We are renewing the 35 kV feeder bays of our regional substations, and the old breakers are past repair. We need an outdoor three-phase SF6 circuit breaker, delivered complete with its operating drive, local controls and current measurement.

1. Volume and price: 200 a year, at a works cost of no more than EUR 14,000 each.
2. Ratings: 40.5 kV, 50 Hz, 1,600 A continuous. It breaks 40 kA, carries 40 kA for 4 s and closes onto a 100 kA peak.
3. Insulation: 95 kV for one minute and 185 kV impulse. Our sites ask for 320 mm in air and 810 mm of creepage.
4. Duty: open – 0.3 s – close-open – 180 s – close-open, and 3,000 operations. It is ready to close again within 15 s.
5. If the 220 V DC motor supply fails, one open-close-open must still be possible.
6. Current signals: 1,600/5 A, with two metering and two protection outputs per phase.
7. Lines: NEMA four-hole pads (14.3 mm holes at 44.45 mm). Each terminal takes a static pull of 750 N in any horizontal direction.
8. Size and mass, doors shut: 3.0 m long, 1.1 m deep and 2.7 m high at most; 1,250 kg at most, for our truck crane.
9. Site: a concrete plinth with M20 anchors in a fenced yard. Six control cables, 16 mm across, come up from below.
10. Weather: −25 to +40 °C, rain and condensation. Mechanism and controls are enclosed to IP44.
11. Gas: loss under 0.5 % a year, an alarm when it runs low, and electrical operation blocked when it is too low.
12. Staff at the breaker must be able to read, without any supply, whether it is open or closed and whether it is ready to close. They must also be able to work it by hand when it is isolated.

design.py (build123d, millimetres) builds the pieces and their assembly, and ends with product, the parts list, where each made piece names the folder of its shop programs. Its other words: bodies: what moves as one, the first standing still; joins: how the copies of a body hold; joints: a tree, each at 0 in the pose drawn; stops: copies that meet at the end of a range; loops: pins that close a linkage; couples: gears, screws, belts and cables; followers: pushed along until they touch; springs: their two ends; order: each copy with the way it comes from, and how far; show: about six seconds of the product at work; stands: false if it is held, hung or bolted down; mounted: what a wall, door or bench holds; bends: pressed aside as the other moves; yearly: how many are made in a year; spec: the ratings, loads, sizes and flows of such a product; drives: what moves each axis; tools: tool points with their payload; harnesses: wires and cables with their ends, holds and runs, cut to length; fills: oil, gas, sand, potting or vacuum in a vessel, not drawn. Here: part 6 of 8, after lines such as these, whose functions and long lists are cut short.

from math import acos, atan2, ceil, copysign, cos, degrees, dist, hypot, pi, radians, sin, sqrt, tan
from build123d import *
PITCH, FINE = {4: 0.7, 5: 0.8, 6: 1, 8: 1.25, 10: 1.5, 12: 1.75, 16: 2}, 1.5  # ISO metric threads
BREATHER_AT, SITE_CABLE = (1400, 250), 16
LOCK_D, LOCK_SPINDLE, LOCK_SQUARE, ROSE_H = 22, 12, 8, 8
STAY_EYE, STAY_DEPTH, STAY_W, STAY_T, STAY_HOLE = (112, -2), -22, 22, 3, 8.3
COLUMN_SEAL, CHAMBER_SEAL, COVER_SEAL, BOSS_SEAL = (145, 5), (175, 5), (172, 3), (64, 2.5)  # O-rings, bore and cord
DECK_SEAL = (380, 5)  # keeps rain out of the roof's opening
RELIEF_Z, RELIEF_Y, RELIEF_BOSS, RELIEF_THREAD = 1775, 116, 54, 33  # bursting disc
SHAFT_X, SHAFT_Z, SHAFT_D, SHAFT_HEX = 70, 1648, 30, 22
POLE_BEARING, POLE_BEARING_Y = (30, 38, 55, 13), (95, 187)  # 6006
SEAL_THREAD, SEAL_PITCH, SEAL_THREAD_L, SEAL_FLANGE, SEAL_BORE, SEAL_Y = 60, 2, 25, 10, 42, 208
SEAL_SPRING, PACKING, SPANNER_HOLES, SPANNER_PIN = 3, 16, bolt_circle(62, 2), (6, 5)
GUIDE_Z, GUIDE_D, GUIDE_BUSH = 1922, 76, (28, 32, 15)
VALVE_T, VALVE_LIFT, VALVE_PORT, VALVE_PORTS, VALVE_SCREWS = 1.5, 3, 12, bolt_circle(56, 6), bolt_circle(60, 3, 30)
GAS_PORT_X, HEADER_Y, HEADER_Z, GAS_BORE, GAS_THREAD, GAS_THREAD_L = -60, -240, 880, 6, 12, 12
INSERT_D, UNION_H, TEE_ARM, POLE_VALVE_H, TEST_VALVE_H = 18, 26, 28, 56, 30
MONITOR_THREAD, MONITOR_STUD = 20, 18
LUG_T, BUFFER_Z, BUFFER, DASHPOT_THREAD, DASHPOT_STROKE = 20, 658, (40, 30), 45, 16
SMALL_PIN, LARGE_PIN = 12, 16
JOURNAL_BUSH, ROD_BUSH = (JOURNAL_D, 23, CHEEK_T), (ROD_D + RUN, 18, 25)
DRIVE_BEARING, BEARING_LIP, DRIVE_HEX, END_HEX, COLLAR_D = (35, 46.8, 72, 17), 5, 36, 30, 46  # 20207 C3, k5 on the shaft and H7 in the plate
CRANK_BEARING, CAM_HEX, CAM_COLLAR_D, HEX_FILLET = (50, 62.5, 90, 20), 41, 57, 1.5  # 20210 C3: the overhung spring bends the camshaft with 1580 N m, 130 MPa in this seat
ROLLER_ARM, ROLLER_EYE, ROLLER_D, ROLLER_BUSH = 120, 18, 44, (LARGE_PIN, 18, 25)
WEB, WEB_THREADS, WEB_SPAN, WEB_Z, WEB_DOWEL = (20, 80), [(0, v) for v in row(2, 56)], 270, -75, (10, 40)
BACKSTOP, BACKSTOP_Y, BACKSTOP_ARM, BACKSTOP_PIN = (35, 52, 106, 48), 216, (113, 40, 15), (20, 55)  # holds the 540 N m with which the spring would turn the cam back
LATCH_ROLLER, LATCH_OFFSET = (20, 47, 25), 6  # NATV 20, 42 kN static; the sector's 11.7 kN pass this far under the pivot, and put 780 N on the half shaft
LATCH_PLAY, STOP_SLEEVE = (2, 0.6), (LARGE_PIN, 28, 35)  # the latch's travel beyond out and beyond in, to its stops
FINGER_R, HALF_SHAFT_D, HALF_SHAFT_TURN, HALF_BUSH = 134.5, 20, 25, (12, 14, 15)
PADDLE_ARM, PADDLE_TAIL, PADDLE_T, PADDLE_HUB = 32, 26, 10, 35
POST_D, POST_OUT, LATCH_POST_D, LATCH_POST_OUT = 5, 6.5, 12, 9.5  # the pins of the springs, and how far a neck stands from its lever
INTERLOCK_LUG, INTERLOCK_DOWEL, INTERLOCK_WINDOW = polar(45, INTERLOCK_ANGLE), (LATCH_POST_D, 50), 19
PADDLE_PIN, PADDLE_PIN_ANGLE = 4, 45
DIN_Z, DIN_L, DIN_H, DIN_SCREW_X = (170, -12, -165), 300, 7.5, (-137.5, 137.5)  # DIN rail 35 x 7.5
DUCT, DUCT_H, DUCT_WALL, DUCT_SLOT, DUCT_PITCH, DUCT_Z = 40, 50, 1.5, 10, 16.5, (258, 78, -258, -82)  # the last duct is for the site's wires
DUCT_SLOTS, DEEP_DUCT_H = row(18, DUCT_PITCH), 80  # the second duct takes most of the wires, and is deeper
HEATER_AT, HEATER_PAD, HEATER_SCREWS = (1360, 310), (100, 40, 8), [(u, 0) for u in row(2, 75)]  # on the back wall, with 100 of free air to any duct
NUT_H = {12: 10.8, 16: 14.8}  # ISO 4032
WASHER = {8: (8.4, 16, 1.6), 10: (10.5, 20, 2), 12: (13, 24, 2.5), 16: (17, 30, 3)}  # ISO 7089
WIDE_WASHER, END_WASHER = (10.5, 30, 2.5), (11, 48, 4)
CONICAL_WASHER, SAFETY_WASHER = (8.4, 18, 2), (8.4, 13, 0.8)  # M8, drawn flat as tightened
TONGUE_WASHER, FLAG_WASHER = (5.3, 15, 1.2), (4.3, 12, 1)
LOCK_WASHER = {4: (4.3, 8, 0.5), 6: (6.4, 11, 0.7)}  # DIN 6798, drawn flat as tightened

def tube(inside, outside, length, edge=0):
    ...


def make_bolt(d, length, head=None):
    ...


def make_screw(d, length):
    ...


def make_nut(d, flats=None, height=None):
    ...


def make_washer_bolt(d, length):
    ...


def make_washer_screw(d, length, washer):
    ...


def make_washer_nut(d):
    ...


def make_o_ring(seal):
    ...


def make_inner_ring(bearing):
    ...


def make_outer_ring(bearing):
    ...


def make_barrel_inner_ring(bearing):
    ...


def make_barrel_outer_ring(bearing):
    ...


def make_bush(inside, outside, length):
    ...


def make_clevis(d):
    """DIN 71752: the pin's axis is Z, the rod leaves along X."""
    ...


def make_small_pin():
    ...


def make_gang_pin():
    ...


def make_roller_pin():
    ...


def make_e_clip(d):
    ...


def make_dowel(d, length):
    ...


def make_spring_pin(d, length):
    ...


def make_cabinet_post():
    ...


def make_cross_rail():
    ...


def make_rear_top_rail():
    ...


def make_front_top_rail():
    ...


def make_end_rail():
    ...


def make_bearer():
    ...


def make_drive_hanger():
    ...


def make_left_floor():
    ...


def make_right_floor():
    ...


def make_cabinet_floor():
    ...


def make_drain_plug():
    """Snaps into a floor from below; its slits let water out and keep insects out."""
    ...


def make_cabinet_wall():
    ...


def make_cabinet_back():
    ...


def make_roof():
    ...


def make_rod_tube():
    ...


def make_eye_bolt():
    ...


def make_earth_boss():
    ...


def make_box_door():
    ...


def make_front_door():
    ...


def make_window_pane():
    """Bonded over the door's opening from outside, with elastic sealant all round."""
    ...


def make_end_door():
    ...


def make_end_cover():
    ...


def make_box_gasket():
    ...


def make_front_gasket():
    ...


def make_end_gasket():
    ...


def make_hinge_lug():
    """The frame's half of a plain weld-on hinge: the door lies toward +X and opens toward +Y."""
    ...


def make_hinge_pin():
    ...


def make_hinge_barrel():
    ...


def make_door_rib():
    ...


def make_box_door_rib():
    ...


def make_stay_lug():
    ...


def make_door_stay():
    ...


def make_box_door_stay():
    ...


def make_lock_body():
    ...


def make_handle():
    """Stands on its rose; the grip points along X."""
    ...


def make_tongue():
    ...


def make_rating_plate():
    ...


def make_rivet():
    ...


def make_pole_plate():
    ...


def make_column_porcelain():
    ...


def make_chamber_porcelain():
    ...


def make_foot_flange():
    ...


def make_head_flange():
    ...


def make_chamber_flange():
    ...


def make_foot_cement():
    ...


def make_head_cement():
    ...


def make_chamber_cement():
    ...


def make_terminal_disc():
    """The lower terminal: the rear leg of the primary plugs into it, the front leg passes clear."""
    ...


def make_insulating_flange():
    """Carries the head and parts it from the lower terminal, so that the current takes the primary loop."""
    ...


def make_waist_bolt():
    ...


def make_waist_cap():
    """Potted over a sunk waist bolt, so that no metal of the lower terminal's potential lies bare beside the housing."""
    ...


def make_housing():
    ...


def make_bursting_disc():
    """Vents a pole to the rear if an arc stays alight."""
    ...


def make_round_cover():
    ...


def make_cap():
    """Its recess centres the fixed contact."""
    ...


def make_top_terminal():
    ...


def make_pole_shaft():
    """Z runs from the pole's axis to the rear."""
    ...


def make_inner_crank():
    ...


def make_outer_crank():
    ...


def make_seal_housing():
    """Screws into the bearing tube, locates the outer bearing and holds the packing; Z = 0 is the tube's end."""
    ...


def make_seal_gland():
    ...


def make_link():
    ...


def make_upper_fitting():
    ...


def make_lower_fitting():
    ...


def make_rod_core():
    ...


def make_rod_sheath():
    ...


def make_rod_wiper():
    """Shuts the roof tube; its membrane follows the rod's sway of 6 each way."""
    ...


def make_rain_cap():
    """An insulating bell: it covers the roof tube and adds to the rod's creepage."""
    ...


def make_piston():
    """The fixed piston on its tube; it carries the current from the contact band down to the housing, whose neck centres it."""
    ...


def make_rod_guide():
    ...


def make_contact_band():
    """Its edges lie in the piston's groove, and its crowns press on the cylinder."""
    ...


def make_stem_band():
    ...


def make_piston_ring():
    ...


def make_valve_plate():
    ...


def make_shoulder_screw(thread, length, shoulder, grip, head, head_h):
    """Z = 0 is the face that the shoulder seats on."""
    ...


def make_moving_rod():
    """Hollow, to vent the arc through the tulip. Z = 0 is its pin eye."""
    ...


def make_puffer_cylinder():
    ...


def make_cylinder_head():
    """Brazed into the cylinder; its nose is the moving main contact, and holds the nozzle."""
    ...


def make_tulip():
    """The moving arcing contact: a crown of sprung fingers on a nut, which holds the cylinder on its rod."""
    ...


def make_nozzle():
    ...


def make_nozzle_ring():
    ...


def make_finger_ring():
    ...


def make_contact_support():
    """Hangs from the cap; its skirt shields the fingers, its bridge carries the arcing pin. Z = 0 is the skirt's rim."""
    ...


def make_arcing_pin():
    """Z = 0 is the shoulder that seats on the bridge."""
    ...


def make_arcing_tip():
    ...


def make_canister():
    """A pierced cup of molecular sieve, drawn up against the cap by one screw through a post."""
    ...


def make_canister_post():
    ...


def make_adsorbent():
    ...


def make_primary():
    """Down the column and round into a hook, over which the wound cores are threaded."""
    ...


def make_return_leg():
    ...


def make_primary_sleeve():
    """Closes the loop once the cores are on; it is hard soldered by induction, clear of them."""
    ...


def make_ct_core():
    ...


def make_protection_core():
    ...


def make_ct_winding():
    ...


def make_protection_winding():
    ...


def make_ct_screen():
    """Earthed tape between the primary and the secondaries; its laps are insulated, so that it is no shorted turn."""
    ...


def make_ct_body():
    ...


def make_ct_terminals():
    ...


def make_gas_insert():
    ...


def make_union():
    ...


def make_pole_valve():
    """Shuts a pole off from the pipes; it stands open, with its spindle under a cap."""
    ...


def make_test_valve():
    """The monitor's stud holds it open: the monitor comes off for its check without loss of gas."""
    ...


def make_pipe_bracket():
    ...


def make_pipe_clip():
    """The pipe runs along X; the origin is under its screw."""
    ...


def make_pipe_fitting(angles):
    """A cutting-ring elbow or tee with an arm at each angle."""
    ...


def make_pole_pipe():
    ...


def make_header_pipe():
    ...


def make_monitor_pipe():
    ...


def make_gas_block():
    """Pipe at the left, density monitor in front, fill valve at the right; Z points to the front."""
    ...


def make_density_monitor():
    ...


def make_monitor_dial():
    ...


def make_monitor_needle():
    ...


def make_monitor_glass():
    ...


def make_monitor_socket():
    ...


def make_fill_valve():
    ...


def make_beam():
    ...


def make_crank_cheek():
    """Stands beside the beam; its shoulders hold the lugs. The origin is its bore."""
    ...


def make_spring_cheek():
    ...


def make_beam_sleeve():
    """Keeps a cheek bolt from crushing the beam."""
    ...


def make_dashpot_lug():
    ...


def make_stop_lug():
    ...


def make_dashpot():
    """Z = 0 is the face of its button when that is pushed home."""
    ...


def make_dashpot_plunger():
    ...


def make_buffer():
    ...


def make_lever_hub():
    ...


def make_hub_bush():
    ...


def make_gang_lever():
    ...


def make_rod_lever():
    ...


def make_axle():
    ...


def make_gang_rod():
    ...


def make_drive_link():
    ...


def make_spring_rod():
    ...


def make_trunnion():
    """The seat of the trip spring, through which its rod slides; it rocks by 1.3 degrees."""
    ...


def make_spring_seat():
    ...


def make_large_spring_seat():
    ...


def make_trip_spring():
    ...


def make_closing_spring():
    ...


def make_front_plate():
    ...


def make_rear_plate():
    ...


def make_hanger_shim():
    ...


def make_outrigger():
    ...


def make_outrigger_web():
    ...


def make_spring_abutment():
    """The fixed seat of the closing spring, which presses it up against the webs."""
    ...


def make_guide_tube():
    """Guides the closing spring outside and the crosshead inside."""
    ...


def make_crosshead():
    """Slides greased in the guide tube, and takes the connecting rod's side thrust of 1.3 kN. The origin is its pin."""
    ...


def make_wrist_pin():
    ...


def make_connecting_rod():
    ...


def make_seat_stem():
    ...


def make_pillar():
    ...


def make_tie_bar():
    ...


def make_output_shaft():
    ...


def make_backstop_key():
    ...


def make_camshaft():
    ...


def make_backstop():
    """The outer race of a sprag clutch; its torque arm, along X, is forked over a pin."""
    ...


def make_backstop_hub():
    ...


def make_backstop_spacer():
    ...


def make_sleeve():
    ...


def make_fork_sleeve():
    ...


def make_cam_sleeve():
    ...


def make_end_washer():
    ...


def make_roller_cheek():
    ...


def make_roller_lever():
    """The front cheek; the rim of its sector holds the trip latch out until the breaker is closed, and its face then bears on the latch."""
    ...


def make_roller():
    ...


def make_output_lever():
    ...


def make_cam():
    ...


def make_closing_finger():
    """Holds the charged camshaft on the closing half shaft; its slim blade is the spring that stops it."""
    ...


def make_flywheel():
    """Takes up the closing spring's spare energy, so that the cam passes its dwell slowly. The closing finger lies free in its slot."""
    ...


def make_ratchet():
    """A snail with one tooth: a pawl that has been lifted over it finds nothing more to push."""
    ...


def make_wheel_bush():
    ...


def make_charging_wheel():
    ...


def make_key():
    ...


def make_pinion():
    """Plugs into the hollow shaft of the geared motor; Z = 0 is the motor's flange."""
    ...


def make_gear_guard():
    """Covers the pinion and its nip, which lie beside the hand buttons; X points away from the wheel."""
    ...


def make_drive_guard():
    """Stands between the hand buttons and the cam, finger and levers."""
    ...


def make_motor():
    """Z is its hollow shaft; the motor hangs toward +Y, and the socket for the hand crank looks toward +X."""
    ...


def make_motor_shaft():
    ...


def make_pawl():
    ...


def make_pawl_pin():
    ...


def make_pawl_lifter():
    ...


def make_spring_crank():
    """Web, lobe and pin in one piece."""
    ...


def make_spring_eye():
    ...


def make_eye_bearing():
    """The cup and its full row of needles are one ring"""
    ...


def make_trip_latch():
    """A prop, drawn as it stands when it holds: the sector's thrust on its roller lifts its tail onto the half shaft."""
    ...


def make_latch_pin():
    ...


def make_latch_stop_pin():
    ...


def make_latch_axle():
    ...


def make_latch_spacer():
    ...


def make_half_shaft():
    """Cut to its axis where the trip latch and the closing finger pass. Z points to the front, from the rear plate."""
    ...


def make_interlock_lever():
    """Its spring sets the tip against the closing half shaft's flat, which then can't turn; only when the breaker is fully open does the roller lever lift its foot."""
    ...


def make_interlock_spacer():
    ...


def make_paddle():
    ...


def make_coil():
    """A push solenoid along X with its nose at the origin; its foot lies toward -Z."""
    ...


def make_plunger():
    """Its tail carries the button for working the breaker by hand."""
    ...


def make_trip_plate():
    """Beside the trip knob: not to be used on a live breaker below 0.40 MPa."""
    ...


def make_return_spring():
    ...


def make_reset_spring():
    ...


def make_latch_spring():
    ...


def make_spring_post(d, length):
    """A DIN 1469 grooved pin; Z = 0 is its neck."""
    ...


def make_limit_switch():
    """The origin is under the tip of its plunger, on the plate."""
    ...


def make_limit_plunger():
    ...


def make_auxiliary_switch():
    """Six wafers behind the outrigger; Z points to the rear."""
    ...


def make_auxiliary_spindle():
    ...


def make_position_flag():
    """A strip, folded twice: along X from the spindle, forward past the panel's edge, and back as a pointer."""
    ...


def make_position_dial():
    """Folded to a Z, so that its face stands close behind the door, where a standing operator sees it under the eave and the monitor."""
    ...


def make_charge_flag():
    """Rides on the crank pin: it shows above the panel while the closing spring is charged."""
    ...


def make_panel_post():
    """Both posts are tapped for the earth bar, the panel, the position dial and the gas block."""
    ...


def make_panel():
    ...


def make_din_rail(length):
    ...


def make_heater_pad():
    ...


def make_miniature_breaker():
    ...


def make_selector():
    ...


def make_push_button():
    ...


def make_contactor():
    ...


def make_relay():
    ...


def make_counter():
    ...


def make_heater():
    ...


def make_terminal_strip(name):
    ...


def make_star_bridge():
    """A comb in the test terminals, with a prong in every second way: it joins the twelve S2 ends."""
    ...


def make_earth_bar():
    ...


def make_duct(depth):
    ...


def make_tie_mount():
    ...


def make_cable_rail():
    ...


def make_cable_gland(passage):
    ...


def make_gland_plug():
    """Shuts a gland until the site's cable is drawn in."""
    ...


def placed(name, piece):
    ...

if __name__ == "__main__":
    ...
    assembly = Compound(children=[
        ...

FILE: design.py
        *placed("Cross rail", make_cross_rail()),  # Cross rail
        *placed("Cabinet post", make_cabinet_post()),  # Cabinet post
        *placed("Front top rail", make_front_top_rail()),  # Front top rail
        *placed("Rear top rail", make_rear_top_rail()),  # Rear top rail
        *placed("End rail", make_end_rail()),  # End rail
        *placed("Bearer", make_bearer()),  # Bearer
        *placed("Drive hanger", make_drive_hanger()),  # Drive hanger
        *placed("Left floor", make_left_floor()),  # Left floor
        *placed("Right floor", make_right_floor()),  # Right floor
        *placed("Cabinet floor", make_cabinet_floor()),  # Cabinet floor
        *placed("Drain plug", make_drain_plug()),  # Drain plug
        *placed("Cabinet wall", make_cabinet_wall()),  # Cabinet wall
        *placed("Cabinet back", make_cabinet_back()),  # Cabinet back
        *placed("End cover", make_end_cover()),  # End cover
        *placed("Roof", make_roof()),  # Roof
        *placed("Rod tube", make_rod_tube()),  # Rod tube
        *placed("Eye bolt", make_eye_bolt()),  # Eye bolt
        *placed("Earth boss", make_earth_boss()),  # Earth boss
        *placed("Earth washer", tube(*WASHER[12])),  # Earth washer
        *placed("Earth bolt", make_bolt(12, 20)),  # Earth bolt
        *placed("Box door", make_box_door()),  # Box door
        *placed("Front door", make_front_door()),  # Front door
        *placed("End door", make_end_door()),  # End door
        *placed("Box gasket", make_box_gasket()),  # Box gasket
        *placed("Front gasket", make_front_gasket()),  # Front gasket
        *placed("End gasket", make_end_gasket()),  # End gasket
        *placed("Hinge pin", make_hinge_pin()),  # Hinge pin
        *placed("Hinge barrel", make_hinge_barrel()),  # Hinge barrel
        *placed("Hinge lug", make_hinge_lug()),  # Hinge lug
        *placed("Door rib", make_door_rib()),  # Door rib
        *placed("Box door rib", make_box_door_rib()),  # Box door rib
        *placed("Stay lug", make_stay_lug()),  # Stay lug
        *placed("Door stay", make_door_stay()),  # Door stay
        *placed("Box door stay", make_box_door_stay()),  # Box door stay
        *placed("Stay screw", make_shoulder_screw(6, 6, 8, STAY_T + 0.5, 13, 4)),  # Stay screw
        *placed("Lock body", make_lock_body()),  # Lock body
        *placed("Handle", make_handle()),  # Handle
        *placed("Lock nut", make_nut(LOCK_D, 27, 5)),  # Lock nut
        *placed("Tongue", make_tongue()),  # Tongue
        *placed("Tongue screw", make_washer_screw(5, 12, TONGUE_WASHER)),  # Tongue screw
        *placed("Rating plate", make_rating_plate()),  # Rating plate
        *placed("Rivet", make_rivet()),  # Rivet
        *placed("Window pane", make_window_pane()),  # Window pane
        *placed("Pole plate", make_pole_plate()),  # Pole plate
        *placed("Deck O-ring", make_o_ring(DECK_SEAL)),  # Deck O-ring
        *placed("Deck washer", tube(*WASHER[16])),  # Deck washer
        *placed("Deck bolt", make_bolt(16, 55)),  # Deck bolt
        *placed("Deck nut washer", tube(*WASHER[16])),  # Deck nut washer
        *placed("Deck nut", make_nut(16)),  # Deck nut
        *placed("Eye nut washer", tube(*WASHER[16])),  # Eye nut washer
        *placed("Eye nut", make_nut(16)),  # Eye nut
        *placed("Column porcelain", make_column_porcelain()),  # Column porcelain
        *placed("Foot flange", make_foot_flange()),  # Foot flange
        *placed("Foot cement", make_foot_cement()),  # Foot cement
        *placed("Foot bolt", make_washer_bolt(12, 35)),  # Foot bolt
        *placed("Head flange", make_head_flange()),  # Head flange
        *placed("Head cement", make_head_cement()),  # Head cement
        *placed("Terminal disc", make_terminal_disc()),  # Terminal disc
        *placed("Insulating flange A", make_insulating_flange()),  # Insulating flange A
        *placed("Insulating flange B", make_insulating_flange()),  # Insulating flange B
        *placed("Insulating flange C", make_insulating_flange()),  # Insulating flange C
        *placed("Waist bolt", make_waist_bolt()),  # Waist bolt
        *placed("Waist cap", make_waist_cap()),  # Waist cap
        *placed("Waist nut", make_washer_nut(12)),  # Waist nut
        *placed("Column O-ring", make_o_ring(COLUMN_SEAL)),  # Column O-ring
        *placed("Housing", make_housing()),  # Housing
        *placed("Bursting disc", make_bursting_disc()),  # Bursting disc
        *placed("Housing screw", make_screw(10, 35)),  # Housing screw
        *placed("Round cover A", make_round_cover()),  # Round cover A
        *placed("Round cover B", make_round_cover()),  # Round cover B
        *placed("Round cover C", make_round_cover()),  # Round cover C
        *placed("Cover O-ring", make_o_ring(COVER_SEAL)),  # Cover O-ring
        *placed("Cover bolt", make_washer_bolt(8, 25)),  # Cover bolt
        *placed("Chamber porcelain", make_chamber_porcelain()),  # Chamber porcelain
        *placed("Chamber flange", make_chamber_flange()),  # Chamber flange
        *placed("Chamber cement", make_chamber_cement()),  # Chamber cement
        *placed("Chamber O-ring", make_o_ring(CHAMBER_SEAL)),  # Chamber O-ring
        *placed("Chamber bolt", make_washer_bolt(12, 55)),  # Chamber bolt
        *placed("Chamber nut", make_washer_nut(12)),  # Chamber nut
        *placed("Cap", make_cap()),  # Cap
        *placed("Cap bolt", make_washer_bolt(12, 40)),  # Cap bolt
        *placed("Top terminal", make_top_terminal()),  # Top terminal
        *placed("Terminal screw", make_washer_screw(8, 20, CONICAL_WASHER)),  # Terminal screw
        *placed("Pole shaft", make_pole_shaft()),  # Pole shaft
        *placed("Pole bearing inner", make_inner_ring(POLE_BEARING)),  # Pole bearing inner
        *placed("Pole bearing outer", make_outer_ring(POLE_BEARING)),  # Pole bearing outer
        *placed("Seal housing", make_seal_housing()),  # Seal housing
        *placed("Seal O-ring", make_o_ring(BOSS_SEAL)),  # Seal O-ring
        *placed("Seal spring", tube(SHAFT_D + 2, SEAL_BORE - 0.2, SEAL_SPRING)),  # Seal spring
        *placed("Shaft packing", tube(SHAFT_D - 1, SEAL_BORE + 1.6, PACKING)),  # Shaft packing
        *placed("Seal gland", make_seal_gland()),  # Seal gland
        *placed("Inner crank", make_inner_crank()),  # Inner crank
        *placed("Outer crank", make_outer_crank()),  # Outer crank
        *placed("Crank washer", tube(*WIDE_WASHER)),  # Crank washer
        *placed("Crank bolt", make_bolt(10, 20)),  # Crank bolt
        *placed("Link", make_link()),  # Link
        *placed("Link pin", make_small_pin()),  # Link pin
        *placed("Link clip", make_e_clip(SMALL_PIN)),  # Link clip
        *placed("Rod core", make_rod_core()),  # Rod core
        *placed("Rod sheath", make_rod_sheath()),  # Rod sheath
        *placed("Upper fitting", make_upper_fitting()),  # Upper fitting
        *placed("Lower fitting", make_lower_fitting()),  # Lower fitting
        *placed("Rain cap", make_rain_cap()),  # Rain cap
        *placed("Rod wiper", make_rod_wiper()),  # Rod wiper
        *placed("Rod clevis", make_clevis(SMALL_PIN)),  # Rod clevis
        *placed("Rod locknut", make_nut(12, height=6)),  # Rod locknut
        *placed("Rod pin", make_small_pin()),  # Rod pin
        *placed("Rod clip", make_e_clip(SMALL_PIN)),  # Rod clip
        *placed("Piston", make_piston()),  # Piston
        *placed("Piston screw", make_washer_screw(8, 25, SAFETY_WASHER)),  # Piston screw
        *placed("Rod guide", make_rod_guide()),  # Rod guide
        *placed("Guide bush", make_bush(*GUIDE_BUSH)),  # Guide bush
        *placed("Contact band", make_contact_band()),  # Contact band
        *placed("Piston ring", make_piston_ring()),  # Piston ring
        *placed("Valve plate", make_valve_plate()),  # Valve plate
        *placed("Valve screw", make_shoulder_screw(4, 8, 5.5, VALVE_T + VALVE_LIFT, 8.5, 2.4)),  # Valve screw
        *placed("Moving rod", make_moving_rod()),  # Moving rod
        *placed("Puffer cylinder", make_puffer_cylinder()),  # Puffer cylinder
        *placed("Cylinder head", make_cylinder_head()),  # Cylinder head
        *placed("Tulip", make_tulip()),  # Tulip
        *placed("Nozzle", make_nozzle()),  # Nozzle
        *placed("Nozzle ring", make_nozzle_ring()),  # Nozzle ring
        *placed("Finger ring", make_finger_ring()),  # Finger ring
        *placed("Contact support", make_contact_support()),  # Contact support
        *placed("Support screw", make_washer_screw(8, 25, SAFETY_WASHER)),  # Support screw
        *placed("Arcing pin", make_arcing_pin()),  # Arcing pin
        *placed("Arcing tip", make_arcing_tip()),  # Arcing tip
        *placed("Arcing pin nut", make_washer_nut(12)),  # Arcing pin nut
        *placed("Canister", make_canister()),  # Canister
        *placed("Canister post", make_canister_post()),  # Canister post
        *placed("Adsorbent", make_adsorbent()),  # Adsorbent
        *placed("Canister screw", make_screw(8, 55)),  # Canister screw
        *placed("Primary", make_primary()),  # Primary
        *placed("Return leg", make_return_leg()),  # Return leg
        *placed("Primary sleeve", make_primary_sleeve()),  # Primary sleeve
        *placed("CT core", make_ct_core()),  # CT core
        *placed("CT winding", make_ct_winding()),  # CT winding
        *placed("Protection core", make_protection_core()),  # Protection core
        *placed("Protection winding", make_protection_winding()),  # Protection winding
        *placed("CT screen", make_ct_screen()),  # CT screen
        *placed("CT body", make_ct_body()),  # CT body
        *placed("CT terminals", make_ct_terminals()),  # CT terminals
        *placed("CT bolt", make_washer_bolt(8, 35)),  # CT bolt
        *placed("Stem band", make_stem_band()),  # Stem band
        *placed("Gas insert", make_gas_insert()),  # Gas insert
        *placed("Union", make_union()),  # Union
        *placed("Pole valve", make_pole_valve()),  # Pole valve
        *placed("Test valve", make_test_valve()),  # Test valve
        *placed("Pipe bracket", make_pipe_bracket()),  # Pipe bracket
        *placed("Bracket screw", make_screw(6, 12)),  # Bracket screw
        *placed("Pipe clip", make_pipe_clip()),  # Pipe clip
        *placed("Clip screw", make_screw(5, 8)),  # Clip screw
        *placed("Pole pipe", make_pole_pipe()),  # Pole pipe
        *placed("Pipe elbow", make_pipe_fitting((0, 90))),  # Pipe elbow
        *placed("Pipe tee", make_pipe_fitting((0, 90, 180))),  # Pipe tee
        *placed("Header pipe", make_header_pipe()),  # Header pipe
        *placed("Monitor pipe", make_monitor_pipe()),  # Monitor pipe
        *placed("Gas block", make_gas_block()),  # Gas block
        *placed("Gas block screw", make_screw(6, 60)),  # Gas block screw
        *placed("Density monitor", make_density_monitor()),  # Density monitor
        *placed("Monitor dial", make_monitor_dial()),  # Monitor dial
        *placed("Monitor needle", make_monitor_needle()),  # Monitor needle
        *placed("Monitor glass", make_monitor_glass()),  # Monitor glass
        *placed("Monitor socket", make_monitor_socket()),  # Monitor socket
        *placed("Fill valve", make_fill_valve()),  # Fill valve
        *placed("Beam", make_beam()),  # Beam
        *placed("Beam sleeve", make_beam_sleeve()),  # Beam sleeve
        *placed("Crank cheek", make_crank_cheek()),  # Crank cheek
        *placed("Spring cheek", make_spring_cheek()),  # Spring cheek
        *placed("Cheek washer", tube(*WASHER[16])),  # Cheek washer
        *placed("Cheek bolt", make_bolt(16, 200)),  # Cheek bolt
        *placed("Cheek nut washer", tube(*WASHER[16])),  # Cheek nut washer
        *placed("Cheek nut", make_nut(16)),  # Cheek nut
        *placed("Dashpot lug", make_dashpot_lug()),  # Dashpot lug
        *placed("Dashpot", make_dashpot()),  # Dashpot
        *placed("Dashpot plunger", make_dashpot_plunger()),  # Dashpot plunger
        *placed("Dashpot nut", make_nut(DASHPOT_THREAD, 55, 10)),  # Dashpot nut
        *placed("Stop lug", make_stop_lug()),  # Stop lug
        *placed("Stop bolt", make_bolt(12, 55)),  # Stop bolt
        *placed("Stop nut", make_nut(12)),  # Stop nut
        *placed("Buffer", make_buffer()),  # Buffer
        *placed("Lever hub", make_lever_hub()),  # Lever hub
        *placed("Hub bush", make_hub_bush()),  # Hub bush
        *placed("Gang lever", make_gang_lever()),  # Gang lever
        *placed("Rod lever", make_rod_lever()),  # Rod lever
        *placed("Axle", make_axle()),  # Axle
        *placed("Axle nut washer", tube(*WASHER[16])),  # Axle nut washer
        *placed("Axle nut", make_nut(16)),  # Axle nut
        *placed("Gang clevis", make_clevis(LARGE_PIN)),  # Gang clevis
        *placed("Gang locknut", make_nut(16, height=8)),  # Gang locknut
        *placed("Gang pin", make_gang_pin()),  # Gang pin
        *placed("Gang clip", make_e_clip(LARGE_PIN)),  # Gang clip
        *placed("Gang rod", make_gang_rod()),  # Gang rod
        *placed("Drive link", make_drive_link()),  # Drive link
        *placed("Spring rod", make_spring_rod()),  # Spring rod
        *placed("Trunnion", make_trunnion()),  # Trunnion
        *placed("Journal bush", make_bush(*JOURNAL_BUSH)),  # Journal bush
        *placed("Rod bush", make_bush(*ROD_BUSH)),  # Rod bush
        *placed("Trip spring", make_trip_spring()),  # Trip spring
        *placed("Closing spring", make_closing_spring()),  # Closing spring
        *placed("Spring seat", make_spring_seat()),  # Spring seat
        *placed("Large spring seat", make_large_spring_seat()),  # Large spring seat
        *placed("Seat nut", make_nut(16)),  # Seat nut
        *placed("Front plate", make_front_plate()),  # Front plate
        *placed("Rear plate", make_rear_plate()),  # Rear plate
        *placed("Outrigger", make_outrigger()),  # Outrigger
        *placed("Pillar", make_pillar()),  # Pillar
        *placed("Outrigger web", make_outrigger_web()),  # Outrigger web
        *placed("Web dowel", make_dowel(*WEB_DOWEL)),  # Web dowel
        *placed("Spring abutment", make_spring_abutment()),  # Spring abutment
        *placed("Guide tube", make_guide_tube()),  # Guide tube
        *placed("Abutment washer", tube(*WASHER[10])),  # Abutment washer
        *placed("Abutment bolt", make_bolt(10, 45)),  # Abutment bolt
        *placed("Crosshead", make_crosshead()),  # Crosshead
        *placed("Wrist pin", make_wrist_pin()),  # Wrist pin
        *placed("Wrist washer", tube(*WASHER[LARGE_PIN])),  # Wrist washer
        *placed("Wrist clip", make_e_clip(LARGE_PIN)),  # Wrist clip
        *placed("Seat stem", make_seat_stem()),  # Seat stem
        *placed("Connecting rod", make_connecting_rod()),  # Connecting rod
        *placed("Tie bar", make_tie_bar()),  # Tie bar
        *placed("Pillar washer", tube(*WASHER[12])),  # Pillar washer
        *placed("Pillar bolt", make_bolt(12, 50)),  # Pillar bolt
        *placed("Outrigger washer", tube(*WASHER[12])),  # Outrigger washer
        *placed("Outrigger bolt", make_bolt(12, 35)),  # Outrigger bolt
        *placed("Hanger shim", make_hanger_shim()),  # Hanger shim
        *placed("Hanger washer", tube(*WASHER[12])),  # Hanger washer
        *placed("Hanger bolt", make_bolt(12, 35)),  # Hanger bolt
        *placed("Drive bearing inner", make_barrel_inner_ring(DRIVE_BEARING)),  # Drive bearing inner
        *placed("Drive bearing outer", make_barrel_outer_ring(DRIVE_BEARING)),  # Drive bearing outer
        *placed("Crank bearing inner", make_barrel_inner_ring(CRANK_BEARING)),  # Crank bearing inner
        *placed("Crank bearing outer", make_barrel_outer_ring(CRANK_BEARING)),  # Crank bearing outer
        *placed("Output shaft", make_output_shaft()),  # Output shaft
        *placed("Sleeve", make_sleeve()),  # Sleeve
        *placed("Roller lever", make_roller_lever()),  # Roller lever
        *placed("Fork sleeve", make_fork_sleeve()),  # Fork sleeve
        *placed("Roller cheek", make_roller_cheek()),  # Roller cheek
        *placed("Roller", make_roller()),  # Roller
        *placed("Roller bush", make_bush(*ROLLER_BUSH)),  # Roller bush
        *placed("Roller pin", make_roller_pin()),  # Roller pin
        *placed("Roller clip", make_e_clip(LARGE_PIN)),  # Roller clip
        *placed("Output lever", make_output_lever()),  # Output lever
        *placed("Camshaft", make_camshaft()),  # Camshaft
        *placed("Cam", make_cam()),  # Cam
        *placed("Cam sleeve", make_cam_sleeve()),  # Cam sleeve
        *placed("Closing finger", make_closing_finger()),  # Closing finger
        *placed("Flywheel", make_flywheel()),  # Flywheel
        *placed("Ratchet", make_ratchet()),  # Ratchet
        *placed("Wheel bush", make_wheel_bush()),  # Wheel bush
        *placed("Charging wheel", make_charging_wheel()),  # Charging wheel
        *placed("Pawl", make_pawl()),  # Pawl
        *placed("Pawl pin", make_pawl_pin()),  # Pawl pin
        *placed("Spring crank", make_spring_crank()),  # Spring crank
        *placed("Spring eye", make_spring_eye()),  # Spring eye
        *placed("Eye bearing", make_eye_bearing()),  # Eye bearing
        *placed("Pawl lifter", make_pawl_lifter()),  # Pawl lifter
        *placed("Backstop", make_backstop()),  # Backstop
        *placed("Backstop hub", make_backstop_hub()),  # Backstop hub
        *placed("Backstop key", make_backstop_key()),  # Backstop key
        *placed("Backstop spacer", make_backstop_spacer()),  # Backstop spacer
        *placed("Backstop pin", make_dowel(*BACKSTOP_PIN)),  # Backstop pin
        *placed("End washer", make_end_washer()),  # End washer
        *placed("End bolt", make_bolt(10, 25)),  # End bolt
        *placed("Keeper washer", make_end_washer()),  # Keeper washer
        *placed("Charge flag", make_charge_flag()),  # Charge flag
        *placed("Keeper bolt", make_bolt(10, 20)),  # Keeper bolt
        *placed("Motor", make_motor()),  # Motor
        *placed("Motor shaft", make_motor_shaft()),  # Motor shaft
        *placed("Pinion", make_pinion()),  # Pinion
        *placed("Key", make_key()),  # Key
        *placed("Motor washer", tube(*WASHER[8])),  # Motor washer
        *placed("Motor bolt", make_bolt(8, 25)),  # Motor bolt
        *placed("Gear guard", make_gear_guard()),  # Gear guard
        *placed("Guard screw", make_screw(5, 12)),  # Guard screw
        *placed("Drive guard", make_drive_guard()),  # Drive guard
        *placed("Drive guard screw", make_screw(5, 12)),  # Drive guard screw
        *placed("Trip latch", make_trip_latch()),  # Trip latch
        *placed("Latch roller", tube(*LATCH_ROLLER)),  # Latch roller
        *placed("Latch pin", make_latch_pin()),  # Latch pin
        *placed("Latch washer", tube(*WASHER[LARGE_PIN])),  # Latch washer
        *placed("Latch clip", make_e_clip(LARGE_PIN)),  # Latch clip
        *placed("Latch stop pin", make_latch_stop_pin()),  # Latch stop pin
        *placed("Latch stop sleeve", tube(*STOP_SLEEVE)),  # Latch stop sleeve
        *placed("Latch stop clip", make_e_clip(LARGE_PIN)),  # Latch stop clip
        *placed("Latch axle", make_latch_axle()),  # Latch axle
        *placed("Latch spacer", make_latch_spacer()),  # Latch spacer
        *placed("Half shaft", make_half_shaft()),  # Half shaft
        *placed("Half shaft bush", make_bush(*HALF_BUSH)),  # Half shaft bush
        *placed("Paddle", make_paddle()),  # Paddle
        *placed("Paddle pin", make_spring_pin(PADDLE_PIN, PADDLE_HUB)),  # Paddle pin
        *placed("Interlock lever", make_interlock_lever()),  # Interlock lever
        *placed("Interlock spacer", make_interlock_spacer()),  # Interlock spacer
        *placed("Interlock pin", make_roller_pin()),  # Interlock pin
        *placed("Interlock clip", make_e_clip(LARGE_PIN)),  # Interlock clip
        *placed("Interlock stop", make_dowel(*INTERLOCK_DOWEL)),  # Interlock stop
        *placed("Coil", make_coil()),  # Coil
        *placed("Plunger", make_plunger()),  # Plunger
        *placed("Coil screw", make_screw(5, 12)),  # Coil screw
        *placed("Trip plate", make_trip_plate()),  # Trip plate
        *placed("Return spring", make_return_spring()),  # Return spring
        *placed("Reset spring", make_reset_spring()),  # Reset spring
        *placed("Latch spring", make_latch_spring()),  # Latch spring
        *placed("Hook pin", make_spring_post(POST_D, 16)),  # Hook pin
        *placed("Spring post", make_spring_post(POST_D, 30)),  # Spring post
        *placed("Latch hook pin", make_spring_post(LATCH_POST_D, 25)),  # Latch hook pin
        *placed("Latch spring post", make_spring_post(LATCH_POST_D, 35)),  # Latch spring post
        *placed("Limit switch", make_limit_switch()),  # Limit switch
        *placed("Limit plunger", make_limit_plunger()),  # Limit plunger
        *placed("Limit screw", make_screw(5, 55)),  # Limit screw
        *placed("Auxiliary switch", make_auxiliary_switch()),  # Auxiliary switch
        *placed("Auxiliary spindle", make_auxiliary_spindle()),  # Auxiliary spindle
        *placed("Auxiliary screw", make_screw(5, 20)),  # Auxiliary screw
        *placed("Position flag", make_position_flag()),  # Position flag
        *placed("Flag screw", make_washer_screw(4, 10, FLAG_WASHER)),  # Flag screw
        *placed("Position dial", make_position_dial()),  # Position dial
        *placed("Dial screw", make_screw(6, 10)),  # Dial screw
        *placed("Panel post", make_panel_post()),  # Panel post
        *placed("Panel", make_panel()),  # Panel
        *placed("Panel screw", make_screw(6, 10)),  # Panel screw
        *placed("Earth bar", make_earth_bar()),  # Earth bar
        *placed("Earth bar screw", make_washer_screw(6, 12, LOCK_WASHER[6])),  # Earth bar screw
        *placed("Earth lock washer", tube(*LOCK_WASHER[4])),  # Earth lock washer
        *placed("Earth screw", make_screw(4, 8)),  # Earth screw
        *placed("DIN rail", make_din_rail(DIN_L)),  # DIN rail
        *placed("Rail screw", make_screw(5, 8)),  # Rail screw
        *placed("Miniature breaker", make_miniature_breaker()),  # Miniature breaker
        *placed("Selector", make_selector()),  # Selector
        *placed("Push button", make_push_button()),  # Push button
        *placed("Contactor", make_contactor()),  # Contactor
        *placed("Relay", make_relay()),  # Relay
        *placed("Control terminals", make_terminal_strip("Control terminals")),  # Control terminals
        *placed("Counter", make_counter()),  # Counter
        *placed("CT test terminals", make_terminal_strip("CT test terminals")),  # CT test terminals
        *placed("Star bridge", make_star_bridge()),  # Star bridge
        *placed("Heater pad", make_heater_pad()),  # Heater pad
        *placed("Heater rail", make_din_rail(HEATER_PAD[0])),  # Heater rail
        *placed("Heater", make_heater()),  # Heater
        *placed("Duct", make_duct(DUCT_H)),  # Duct
        *placed("Deep duct", make_duct(DEEP_DUCT_H)),  # Deep duct
        *placed("Tie mount", make_tie_mount()),  # Tie mount
        *placed("Cable rail", make_cable_rail()),  # Cable rail
        *placed("Cable gland", make_cable_gland(SITE_CABLE)),  # Cable gland
        *placed("Gland plug", make_gland_plug()),  # Gland plug
        *placed("Breather", make_cable_gland(6)),  # Breather
        *placed("Gland nut", make_nut(25, 30, 4)),  # Gland nut
    ])


# ---------------------------------------------------------------- The product: pieces
S235, S355, DC01, C45, ALLOY = "mild steel S235", "structural steel S355", "steel DC01", "steel C45", "alloy steel 42CrMo4"
CASE_STEEL = "case-hardening steel 20MnCr5"
HARD_COPPER, ARC_METAL = "copper CuCr1Zr", "tungsten-copper contact"
ALUMINIUM, A356, STAINLESS = "aluminium 6061-T6", "aluminium A356", "stainless steel 304"
GREY, RED, YELLOW, GLAZE, ZINC, BLACK = "#dde1e8 paint", "#9c2a30 paint", "#dcdc10 paint", "#221a20 glaze", "zinc steel", "blackened steel"
EDGE_SEAL = "EPDM foam edge seal 7 x 11 for 1.5 sheet"
LOCK = "quarter-turn lever handle lock, 22 mm, IP65"
DASHPOT = "oil dashpot M45x1.5, stroke 16, 250 J, spring return"
GEARED_MOTOR = "worm geared motor 220 V DC 370 W, 15 rpm, 110 N m short duty, self-locking, hollow shaft 25, hand crank socket with built-in switch that cuts the motor's 2.4 A while the crank is in"
SOLENOID = "push solenoid actuator 220 V DC 2 A short duty, 100 N, stroke 14"
MONITOR = "SF6 density monitor 100 mm, sealed stud M20x1.5, alarm 0.42 MPa, lockout 0.40 MPa, 220 V 0.2 A"
BARREL_BEARING = "barrel roller bearing 20207 C3, 35 x 72 x 17"
LARGE_BARREL_BEARING = "barrel roller bearing 20210 C3, 50 x 90 x 20"
SPRAG_CLUTCH = "sealed sprag backstop 35 x 106 x 48 with torque arm, 600 N m, 1200 N m peak"
LIMIT = "plunger limit switch 250 V 6 A, pretravel 1.5"
AUXILIARY = "rotary auxiliary switch, 6 make and 6 break, 220 V DC 5 A"


def made(material, finish, **more):
    return {"material": material, "finish": finish, **more}


def standard(name, **more):
    return {"bought": name, **more}


def bought(name, grams, finish=ZINC, material=C45, **more):
    return standard(name, grams=grams, finish=finish, material=material, **more)


def device(name, grams, colour="light grey"):
    return bought(name, grams, f"{colour} plastic", "PA6 V0")


def o_ring(seal):
    return standard(f"ORING {seal[0]}x{seal[1]}", material="rubber EPDM")


def dowel(size, grams):
    return bought(f"hardened dowel pin ISO 8734 {size[0]}x{size[1]}", grams, "steel", "bearing steel 100Cr6")


def thread(outside, d, pitch, start, end):
    return {"male": outside, "d": d, "pitch": pitch, "from": start, "to": end}


def male(d, pitch, start, end):
    return thread(True, d, pitch, (0, 0, start), (0, 0, end))


def female(d, pitch, start, end, at=(0, 0)):
    return thread(False, d, pitch, (*at, start), (*at, end))


def clevis(d, pitch, grams):
    return bought(f"clevis DIN 71752 G{d}x{2 * d}", grams, threads=[thread(False, d, pitch, (4 * d, 0, 0), (2 * d, 0, 0))])


def washer_bolt(d, length, grams):
    """Washers on the poles are captive, so that none drops into the gas room or onto a shed."""
    return bought(f"hexagon bolt M{d}x{length} with captive washer, ISO 10644", grams, threads=[male(d, PITCH[d], 0, WASHER[d][2] - length)])


def washer_screw(d, length, kind, washer, grams):
    return bought(f"socket screw M{d}x{length} with captive {kind} washer", grams, threads=[male(d, PITCH[d], 0, washer[2] - length)])


WASHER_NUT = bought("hexagon nut M12 with captive washer", 23, threads=[female(12, PITCH[12], WASHER[12][2], WASHER[12][2] + NUT_H[12])])

PIECES = {
    # Stand, box and cabinet
    "Leg": made(S235, GREY),
    "Foot plate": made(S235, GREY),
    "Left rail": made(S235, GREY),
    "Right rail": made(S235, GREY),
    "Cabinet rail": made(S235, GREY),
    "Cross rail": made(S235, GREY),
    "Cabinet post": made(S235, GREY),
    "Front top rail": made(S235, GREY),
    "Rear top rail": made(S235, GREY),
    "End rail": made(S235, GREY),
    "Bearer": made(S235, GREY),
    "Drive hanger": made(S235, GREY),
    "Left floor": made(DC01, GREY),
    "Right floor": made(DC01, GREY),
    "Cabinet floor": made(DC01, GREY),
    "Drain plug": bought("snap-in drain plug 8 with 0.8 mesh", 0.3, "grey plastic", "PA6"),
    "Cabinet wall": made(DC01, GREY),
    "Cabinet back": made(DC01, GREY),
    "End cover": made(DC01, GREY),
    "Roof": made(S235, GREY),
    "Rod tube": made(S235, YELLOW),
    "Eye bolt": bought("eye bolt DIN 580 M16", 280, threads=[male(16, 2, 0, -27)]),
    "Earth boss": made(STAINLESS, STAINLESS),
    "Earth washer": standard("ISO7089 M12"),
    "Earth bolt": standard("ISO4017 M12x20"),
    # Doors
    "Box door": made(DC01, GREY),
    "Front door": made(DC01, GREY),
    "End door": made(DC01, GREY),
    "Box gasket": bought(EDGE_SEAL, 95, "black rubber", "foam"),
    "Front gasket": bought(EDGE_SEAL, 90, "black rubber", "foam"),
    "End gasket": bought(EDGE_SEAL, 102, "black rubber", "foam"),
    "Hinge pin": bought("knurled hinge pin 8 x 67 with head", 30, STAINLESS, STAINLESS),
    "Hinge barrel": bought("weld-on hinge barrel 14 x 37, for pin 8", 35, GREY),
    "Hinge lug": bought("weld-on hinge lug 14 x 40, for pin 8", 47, GREY),
    "Door rib": made(S235, GREY),
    "Box door rib": made(S235, GREY),
    "Stay lug": made(S235, GREY),
    "Door stay": made(STAINLESS, STAINLESS),
    "Box door stay": made(STAINLESS, STAINLESS),
    "Stay screw": bought("shoulder screw M6, shoulder 8 x 3.5", 6.5, threads=[male(6, 1, 0, -6)]),
    "Lock body": bought(LOCK, 70, "chrome", "zinc", threads=[male(LOCK_D, 1.5, 0, -16)]),
    "Handle": bought(LOCK, 250, "chrome", "zinc", threads=[female(5, 0.8, -40, -24)]),
    "Lock nut": bought("lock nut M22x1.5", 10, threads=[female(LOCK_D, 1.5, 0, 5)]),
    "Tongue": bought("ramped tongue 52 for a quarter-turn lock, 8 square", 32),
    "Tongue screw": washer_screw(5, 12, "wide", TONGUE_WASHER, 4.5),
    "Rating plate": made("aluminium 5052-H32", "#22241c paint"),
    "Rivet": standard("RIVET 3x3"),
    "Window pane": bought("toughened glass pane 290 x 260 x 4, ground edges", 752, "clear", "glass"),
    # Poles
    "Pole plate": made(ALUMINIUM, GREY),
    "Deck O-ring": o_ring(DECK_SEAL),
    "Deck washer": standard("ISO7089 M16"),
    "Deck bolt": standard("ISO4017 M16x55"),
    "Deck nut washer": standard("ISO7089 M16"),
    "Deck nut": standard("ISO4032 M16"),
    "Eye nut washer": standard("ISO7089 M16"),

    "Eye nut": standard("ISO4032 M16"),
    "Column porcelain": made("porcelain", GLAZE),
    "Foot flange": made(A356, RED),
    "Foot cement": made("cement", RED),
    "Foot bolt": washer_bolt(12, 35, 51),
    "Head flange": made(A356, RED),
    "Head cement": made("cement", RED),
    "Terminal disc": made(ALUMINIUM, RED),
    "Insulating flange A": made("G10 laminate", "#e8c030 paint", folder="insulating_flange"),
    "Insulating flange B": made("G10 laminate", "#8c9c90 paint", folder="insulating_flange"),
    "Insulating flange C": made("G10 laminate", "#b84844 paint", folder="insulating_flange"),
    "Waist bolt": bought("hexagon bolt M12x95 with large head, EN 14399-4", 108, threads=[male(12, PITCH[12], -72, -95)]),
    "Waist cap": made("cast polyurethane", "light grey plastic"),
    "Waist nut": WASHER_NUT,
    "Column O-ring": o_ring(COLUMN_SEAL),
    "Housing": made(A356, RED),
    "Bursting disc": bought("bursting disc plug M33x1.5, 0.9 MPa, with bonded seal", 130, STAINLESS, STAINLESS, threads=[male(RELIEF_THREAD, FINE, 0, -16)]),
    "Housing screw": standard("ISO4762 M10x35"),
    "Round cover A": made(ALUMINIUM, YELLOW, folder="round_cover"),
    "Round cover B": made(ALUMINIUM, "#a0a8d8 paint", folder="round_cover"),
    "Round cover C": made(ALUMINIUM, "#e4a0c0 paint", folder="round_cover"),
    "Cover O-ring": o_ring(COVER_SEAL),
    "Cover bolt": washer_bolt(8, 25, 16),
    "Chamber porcelain": made("porcelain", GLAZE),
    "Chamber flange": made(A356, RED),
    "Chamber cement": made("cement", RED),
    "Chamber O-ring": o_ring(CHAMBER_SEAL),
    "Chamber bolt": washer_bolt(12, 55, 69),
    "Chamber nut": WASHER_NUT,
    "Cap": made(ALUMINIUM, RED),
    "Cap bolt": washer_bolt(12, 40, 55),
    "Top terminal": made("aluminium 6101-T6", RED),
    "Terminal screw": washer_screw(8, 20, "conical", CONICAL_WASHER, 16),
    # Crank shafts and insulating rods
    "Pole shaft": made("stainless steel 420", "steel"),
    "Pole bearing inner": standard("BEARING 6006"),
    "Pole bearing outer": standard("BEARING 6006"),
    "Seal housing": made(STAINLESS, STAINLESS),
    "Seal O-ring": o_ring(BOSS_SEAL),
    "Seal spring": bought("wave spring 32 x 42, 5 free, 400 N at 3", 6, "steel", "spring steel"),
    "Shaft packing": bought("V-ring packing set 30 x 42 x 16, EPDM", 14, "black rubber", "rubber EPDM"),
    "Seal gland": made("brass C360", "brass"),
    "Inner crank": made(ALLOY, BLACK),
    "Outer crank": made(ALLOY, ZINC),
    "Crank washer": bought("wide washer ISO 7093 M10", 12),
    "Crank bolt": standard("ISO4017 M10x20"),
    "Link": made(C45, BLACK),
    "Link pin": made("stainless steel 420", "steel", folder="small_pin"),
    "Link clip": standard("DIN6799 9"),
    "Rod core": made("pultruded GRP", "#c8c8a0 plastic"),
    "Rod sheath": made("silicone HTV", "#7c2c38 plastic"),
    "Upper fitting": made(C45, ZINC),
    "Lower fitting": made(C45, ZINC),
    "Rain cap": made("cast epoxy", "#9c2a30 plastic"),
    "Rod wiper": bought("EPDM membrane grommet 46", 3, "black rubber", "rubber EPDM"),
    "Rod clevis": clevis(SMALL_PIN, 1.75, 120),
    "Rod locknut": standard("ISO4035 M12"),
    "Rod pin": made("stainless steel 420", "steel", folder="small_pin"),
    "Rod clip": standard("DIN6799 9"),
    # Interrupters
    "Piston": made(A356, "silver"),
    "Piston screw": washer_screw(8, 25, "conical", SAFETY_WASHER, 16),
    "Rod guide": made(ALUMINIUM, "aluminium"),
    "Guide bush": bought("PTFE-lined wrapped bush 28 x 32 x 15", 21, "bronze"),
    "Contact band": bought("louvred contact band 100 x 12, silver plated, 2000 A", 9, "silver", "beryllium copper", flexible=True),
    "Piston ring": made("PTFE", "white plastic", flexible=True),
    "Valve plate": made(STAINLESS, STAINLESS),
    "Valve screw": bought("shoulder screw M4, shoulder 5.5 x 4.5", 3, threads=[male(4, 0.7, 0, -8)]),
    "Moving rod": made(STAINLESS, STAINLESS),
    "Puffer cylinder": made(HARD_COPPER, "silver"),
    "Cylinder head": made(HARD_COPPER, "silver"),
    "Tulip": made(ARC_METAL, "copper"),
    "Nozzle": made("PTFE", "white plastic"),
    "Nozzle ring": made(ALUMINIUM, "aluminium"),
    "Finger ring": made(HARD_COPPER, "silver"),
    "Contact support": made(A356, "silver"),
    "Support screw": washer_screw(8, 25, "conical", SAFETY_WASHER, 16),
    "Arcing pin": made(HARD_COPPER, "copper"),
    "Arcing tip": made(ARC_METAL, "bronze"),
    "Arcing pin nut": WASHER_NUT,
    "Canister": made(ALUMINIUM, "aluminium"),
    "Canister post": made(ALUMINIUM, "aluminium"),
    "Adsorbent": bought("molecular sieve 13X, ring bag of 100 g", 100, "#d8ccb0 plastic", "ceramic"),
    "Canister screw": standard("ISO4762 M8x55"),
    # Current transformers and gas
    "Primary": made("copper ETP", "copper"),
    "Return leg": made("copper ETP", "copper"),
    "Primary sleeve": made("copper ETP", "copper"),
    "CT core": made("nanocrystalline iron ribbon", "steel"),
    "CT winding": made("copper winding", "copper"),
    "Protection core": made("grain-oriented electrical steel", "steel"),
    "Protection winding": made("copper winding", "copper"),
    "CT screen": made("copper winding", "copper"),
    "CT body": made("cast epoxy", "#7a3422 plastic"),
    "CT terminals": bought("cast-in terminal board, 9 ways M4, 660 V 20 A", 125, "black plastic", "bakelite"),
    "CT bolt": washer_bolt(8, 35, 19),
    "Stem band": bought("louvred contact band 30 x 12, silver plated, 1000 A", 3, "silver", "beryllium copper", flexible=True),
    "Gas insert": made("brass C360", "brass"),
    "Union": bought("cutting-ring union 10 L, stud M12x1.5 with captive seal", 55, threads=[male(GAS_THREAD, 1.5, 0, -10)]),
    "Pole valve": bought("capped SF6 shut-off valve DN6, stud M12x1.5 with captive seal, cutting ring 10 L", 170, "brass", "brass C360", threads=[male(GAS_THREAD, FINE, 0, -10)]),
    "Test valve": bought("self-closing SF6 test valve M20x1.5 with captive seal", 190, "brass", "brass C360",
                         threads=[male(MONITOR_THREAD, FINE, 0, -MONITOR_STUD), female(MONITOR_THREAD, FINE, TEST_VALVE_H, TEST_VALVE_H - MONITOR_STUD - 2)]),
    "Pipe bracket": made(S235, ZINC),
    "Bracket screw": standard("ISO4762 M6x12"),
    "Pipe clip": bought("rubber-lined pipe clip DIN 3016, 10 x 12", 8),
    "Clip screw": standard("ISO4762 M5x8"),
    "Pole pipe": made("copper", "copper"),
    "Pipe elbow": bought("cutting-ring elbow 10 L", 95),
    "Pipe tee": bought("cutting-ring tee 10 L", 130),
    "Header pipe": made("copper", "copper"),
    "Monitor pipe": made("copper", "copper"),
    "Gas block": made(ALUMINIUM, "aluminium"),
    "Gas block screw": standard("ISO4762 M6x60"),
    "Density monitor": bought(MONITOR, 1000, STAINLESS, STAINLESS, threads=[male(MONITOR_THREAD, FINE, 0, -MONITOR_STUD)]),
    "Monitor dial": bought(MONITOR, 17, "white paint", ALUMINIUM),
    "Monitor needle": bought(MONITOR, 1, "black paint", ALUMINIUM),
    "Monitor glass": bought(MONITOR, 48, "clear", "glass"),
    "Monitor socket": bought(MONITOR, 40, "black plastic", "PA6"),
    "Fill valve": bought("self-sealing SF6 fill coupling DN8 with cap", 210, "brass", "brass C360", threads=[male(GAS_THREAD, 1.5, 0, -10)]),
    # Linkage
    "Beam": made(S355, GREY),
    "Beam sleeve": made(S355, GREY),
    "Crank cheek": made(S235, GREY),
    "Spring cheek": made(S355, ZINC),
    "Cheek washer": standard("ISO7089 M16"),
    "Cheek bolt": standard("ISO4017 M16x200"),
    "Cheek nut washer": standard("ISO7089 M16"),
    "Cheek nut": standard("ISO4032 M16"),
    "Dashpot lug": made(S235, GREY),
    "Dashpot": bought(DASHPOT, 1050, "blackened steel", threads=[male(DASHPOT_THREAD, 1.5, 115, 12)]),
    "Dashpot plunger": bought(DASHPOT, 80, "chrome"),
    "Dashpot nut": bought("lock nut M45x1.5", 80, threads=[female(DASHPOT_THREAD, 1.5, 0, 10)]),
    "Stop lug": made(S235, GREY),
    "Stop bolt": standard("ISO4017 M12x55"),
    "Stop nut": standard("ISO4032 M12"),
    "Buffer": bought("polyurethane buffer 40 x 30, stud M12", 70, "black rubber", "rubber PU", threads=[male(12, 1.75, 0, -LUG_T)]),
    "Lever hub": made(S355, ZINC),
    "Hub bush": bought("flanged PTFE-lined bush 25 x 28 x 21.5", 24, "bronze"),
    "Gang lever": made(S355, ZINC),
    "Rod lever": made(S355, ZINC),
    "Axle": made(C45, ZINC),
    "Axle nut washer": standard("ISO7089 M16"),
    "Axle nut": standard("ISO4032 M16"),
    "Gang clevis": clevis(LARGE_PIN, 2, 285),
    "Gang locknut": standard("ISO4035 M16"),
    "Gang pin": made(C45, ZINC),
    "Gang clip": standard("DIN6799 12"),
    "Gang rod": made(C45, ZINC),
    "Drive link": made(C45, ZINC),
    "Spring rod": made(ALLOY, ZINC),
    "Trunnion": made("ductile iron", "black paint"),
    "Journal bush": bought("PTFE-lined wrapped bush 20 x 23 x 10", 8, "bronze"),
    "Rod bush": bought("PTFE-lined wrapped bush 16 x 18 x 25", 10, "bronze"),
    "Trip spring": made("spring steel", "black paint"),
    "Closing spring": made("spring steel", "black paint"),
    "Spring seat": made(C45, ZINC),
    "Large spring seat": made(C45, ZINC),
    "Seat nut": standard("ISO4032 M16"),
    # Spring drive
    "Front plate": made(ALUMINIUM, "aluminium"),
    "Rear plate": made(ALUMINIUM, "aluminium"),
    "Outrigger": made(S355, ZINC),
    "Pillar": made(S235, ZINC),
    "Outrigger web": made(S235, ZINC),
    "Web dowel": dowel(WEB_DOWEL, 25),
    "Spring abutment": made(S355, ZINC),
    "Guide tube": made(S355, ZINC),
    "Abutment washer": standard("ISO7089 M10"),
    "Abutment bolt": standard("ISO4017 M10x45"),
    "Crosshead": made("ductile iron", BLACK),
    "Wrist pin": made(CASE_STEEL, BLACK),
    "Wrist washer": standard("ISO7089 M16"),
    "Wrist clip": standard("DIN6799 12"),
    "Seat stem": made(ALLOY, ZINC),
    "Connecting rod": made(ALLOY, ZINC),
    "Tie bar": made(S235, ZINC),
    "Pillar washer": standard("ISO7089 M12"),
    "Pillar bolt": standard("ISO4017 M12x50"),
    "Outrigger washer": standard("ISO7089 M12"),
    "Outrigger bolt": standard("ISO4017 M12x35"),
    "Hanger shim": made("galvanised steel DX51D", ZINC),
    "Hanger washer": standard("ISO7089 M12"),
    "Hanger bolt": standard("ISO4017 M12x35"),
    "Drive bearing inner": bought(BARREL_BEARING, 100, "steel", "bearing steel 100Cr6"),
    "Drive bearing outer": bought(BARREL_BEARING, 200, "steel", "bearing steel 100Cr6"),
    "Crank bearing inner": bought(LARGE_BARREL_BEARING, 260, "steel", "bearing steel 100Cr6"),
    "Crank bearing outer": bought(LARGE_BARREL_BEARING, 280, "steel", "bearing steel 100Cr6"),
    "Output shaft": made(ALLOY, BLACK),
    "Sleeve": made(C45, BLACK),
    "Roller lever": made(ALLOY, BLACK),
    "Fork sleeve": made(C45, BLACK),
    "Roller cheek": made(ALLOY, BLACK),
    "Roller": made("bearing steel 100Cr6", "steel"),
    "Roller bush": bought("PTFE-lined wrapped bush 16 x 18 x 25", 10, "bronze"),
    "Roller pin": made(ALLOY, BLACK),
    "Roller clip": standard("DIN6799 12"),
    "Output lever": made(ALLOY, BLACK),
    "Camshaft": made(ALLOY, BLACK),
    "Cam": made(ALLOY, BLACK),
    "Cam sleeve": made(C45, BLACK),
    "Closing finger": made(ALLOY, BLACK),
    "Flywheel": made(C45, BLACK),
    "Ratchet": made(ALLOY, BLACK),
    "Wheel bush": made("bronze CuSn12", "bronze"),
    "Charging wheel": made(ALLOY, BLACK),
    "Pawl": made(ALLOY, BLACK),
    "Pawl pin": made(ALLOY, BLACK),
    "Spring crank": made(CASE_STEEL, BLACK),
    "Spring eye": made(C45, BLACK),
    "Eye bearing": bought("drawn cup needle bush HN 2520, 25 x 32 x 20", 40, "steel", "bearing steel 100Cr6"),
    "Pawl lifter": made(ALLOY, BLACK),
    "Backstop": bought(SPRAG_CLUTCH, 2500, BLACK),
    "Backstop hub": bought(SPRAG_CLUTCH, 420, "steel", "bearing steel 100Cr6"),
    "Backstop key": bought("parallel key DIN 6885 A 10x8x45", 27, "steel"),
    "Backstop spacer": made(C45, BLACK),
    "Backstop pin": dowel(BACKSTOP_PIN, 135),
    "End washer": made(S355, ZINC),
    "End bolt": standard("ISO4017 M10x25"),
    "Keeper washer": made(S355, ZINC, folder="end_washer"),
    "Charge flag": made(DC01, YELLOW),
    "Keeper bolt": standard("ISO4017 M10x20"),
    "Motor": bought(GEARED_MOTOR, 9200, "dark grey paint"),
    "Motor shaft": bought(GEARED_MOTOR, 530, "steel"),
    "Pinion": made(ALLOY, BLACK),
    "Key": bought("parallel key DIN 6885 A 8x7x40", 17, "steel"),
    "Motor washer": standard("ISO7089 M8"),
    "Motor bolt": standard("ISO4017 M8x25"),
    "Gear guard": made("PA12", "yellow plastic"),
    "Guard screw": standard("ISO4762 M5x12"),
    "Drive guard": made(DC01, YELLOW),
    "Drive guard screw": standard("ISO4762 M5x12"),
    "Trip latch": made(ALLOY, BLACK),
    "Latch roller": bought("needle track roller NATV 20, 20 x 47 x 25", 270, "steel", "bearing steel 100Cr6"),
    "Latch pin": made(ALLOY, BLACK),
    "Latch washer": standard("ISO7089 M16"),
    "Latch clip": standard("DIN6799 12"),
    "Latch stop pin": made(ALLOY, BLACK),
    "Latch stop sleeve": bought("polyurethane sleeve 16 x 28 x 35, 95 Shore A", 17, "black rubber", "rubber PU"),
    "Latch stop clip": standard("DIN6799 12"),
    "Latch axle": made(ALLOY, BLACK),
    "Latch spacer": made(C45, BLACK),
    "Half shaft": made(ALLOY, BLACK),
    "Half shaft bush": bought("PTFE-lined wrapped bush 12 x 14 x 15", 5, "bronze"),
    "Paddle": made(S355, ZINC),
    "Paddle pin": bought("slotted spring pin ISO 8752 4x35", 2.1, BLACK, "spring steel"),
    "Interlock lever": made(ALLOY, BLACK),
    "Interlock spacer": made(C45, BLACK),
    "Interlock pin": made(ALLOY, BLACK, folder="roller_pin"),
    "Interlock clip": standard("DIN6799 12"),
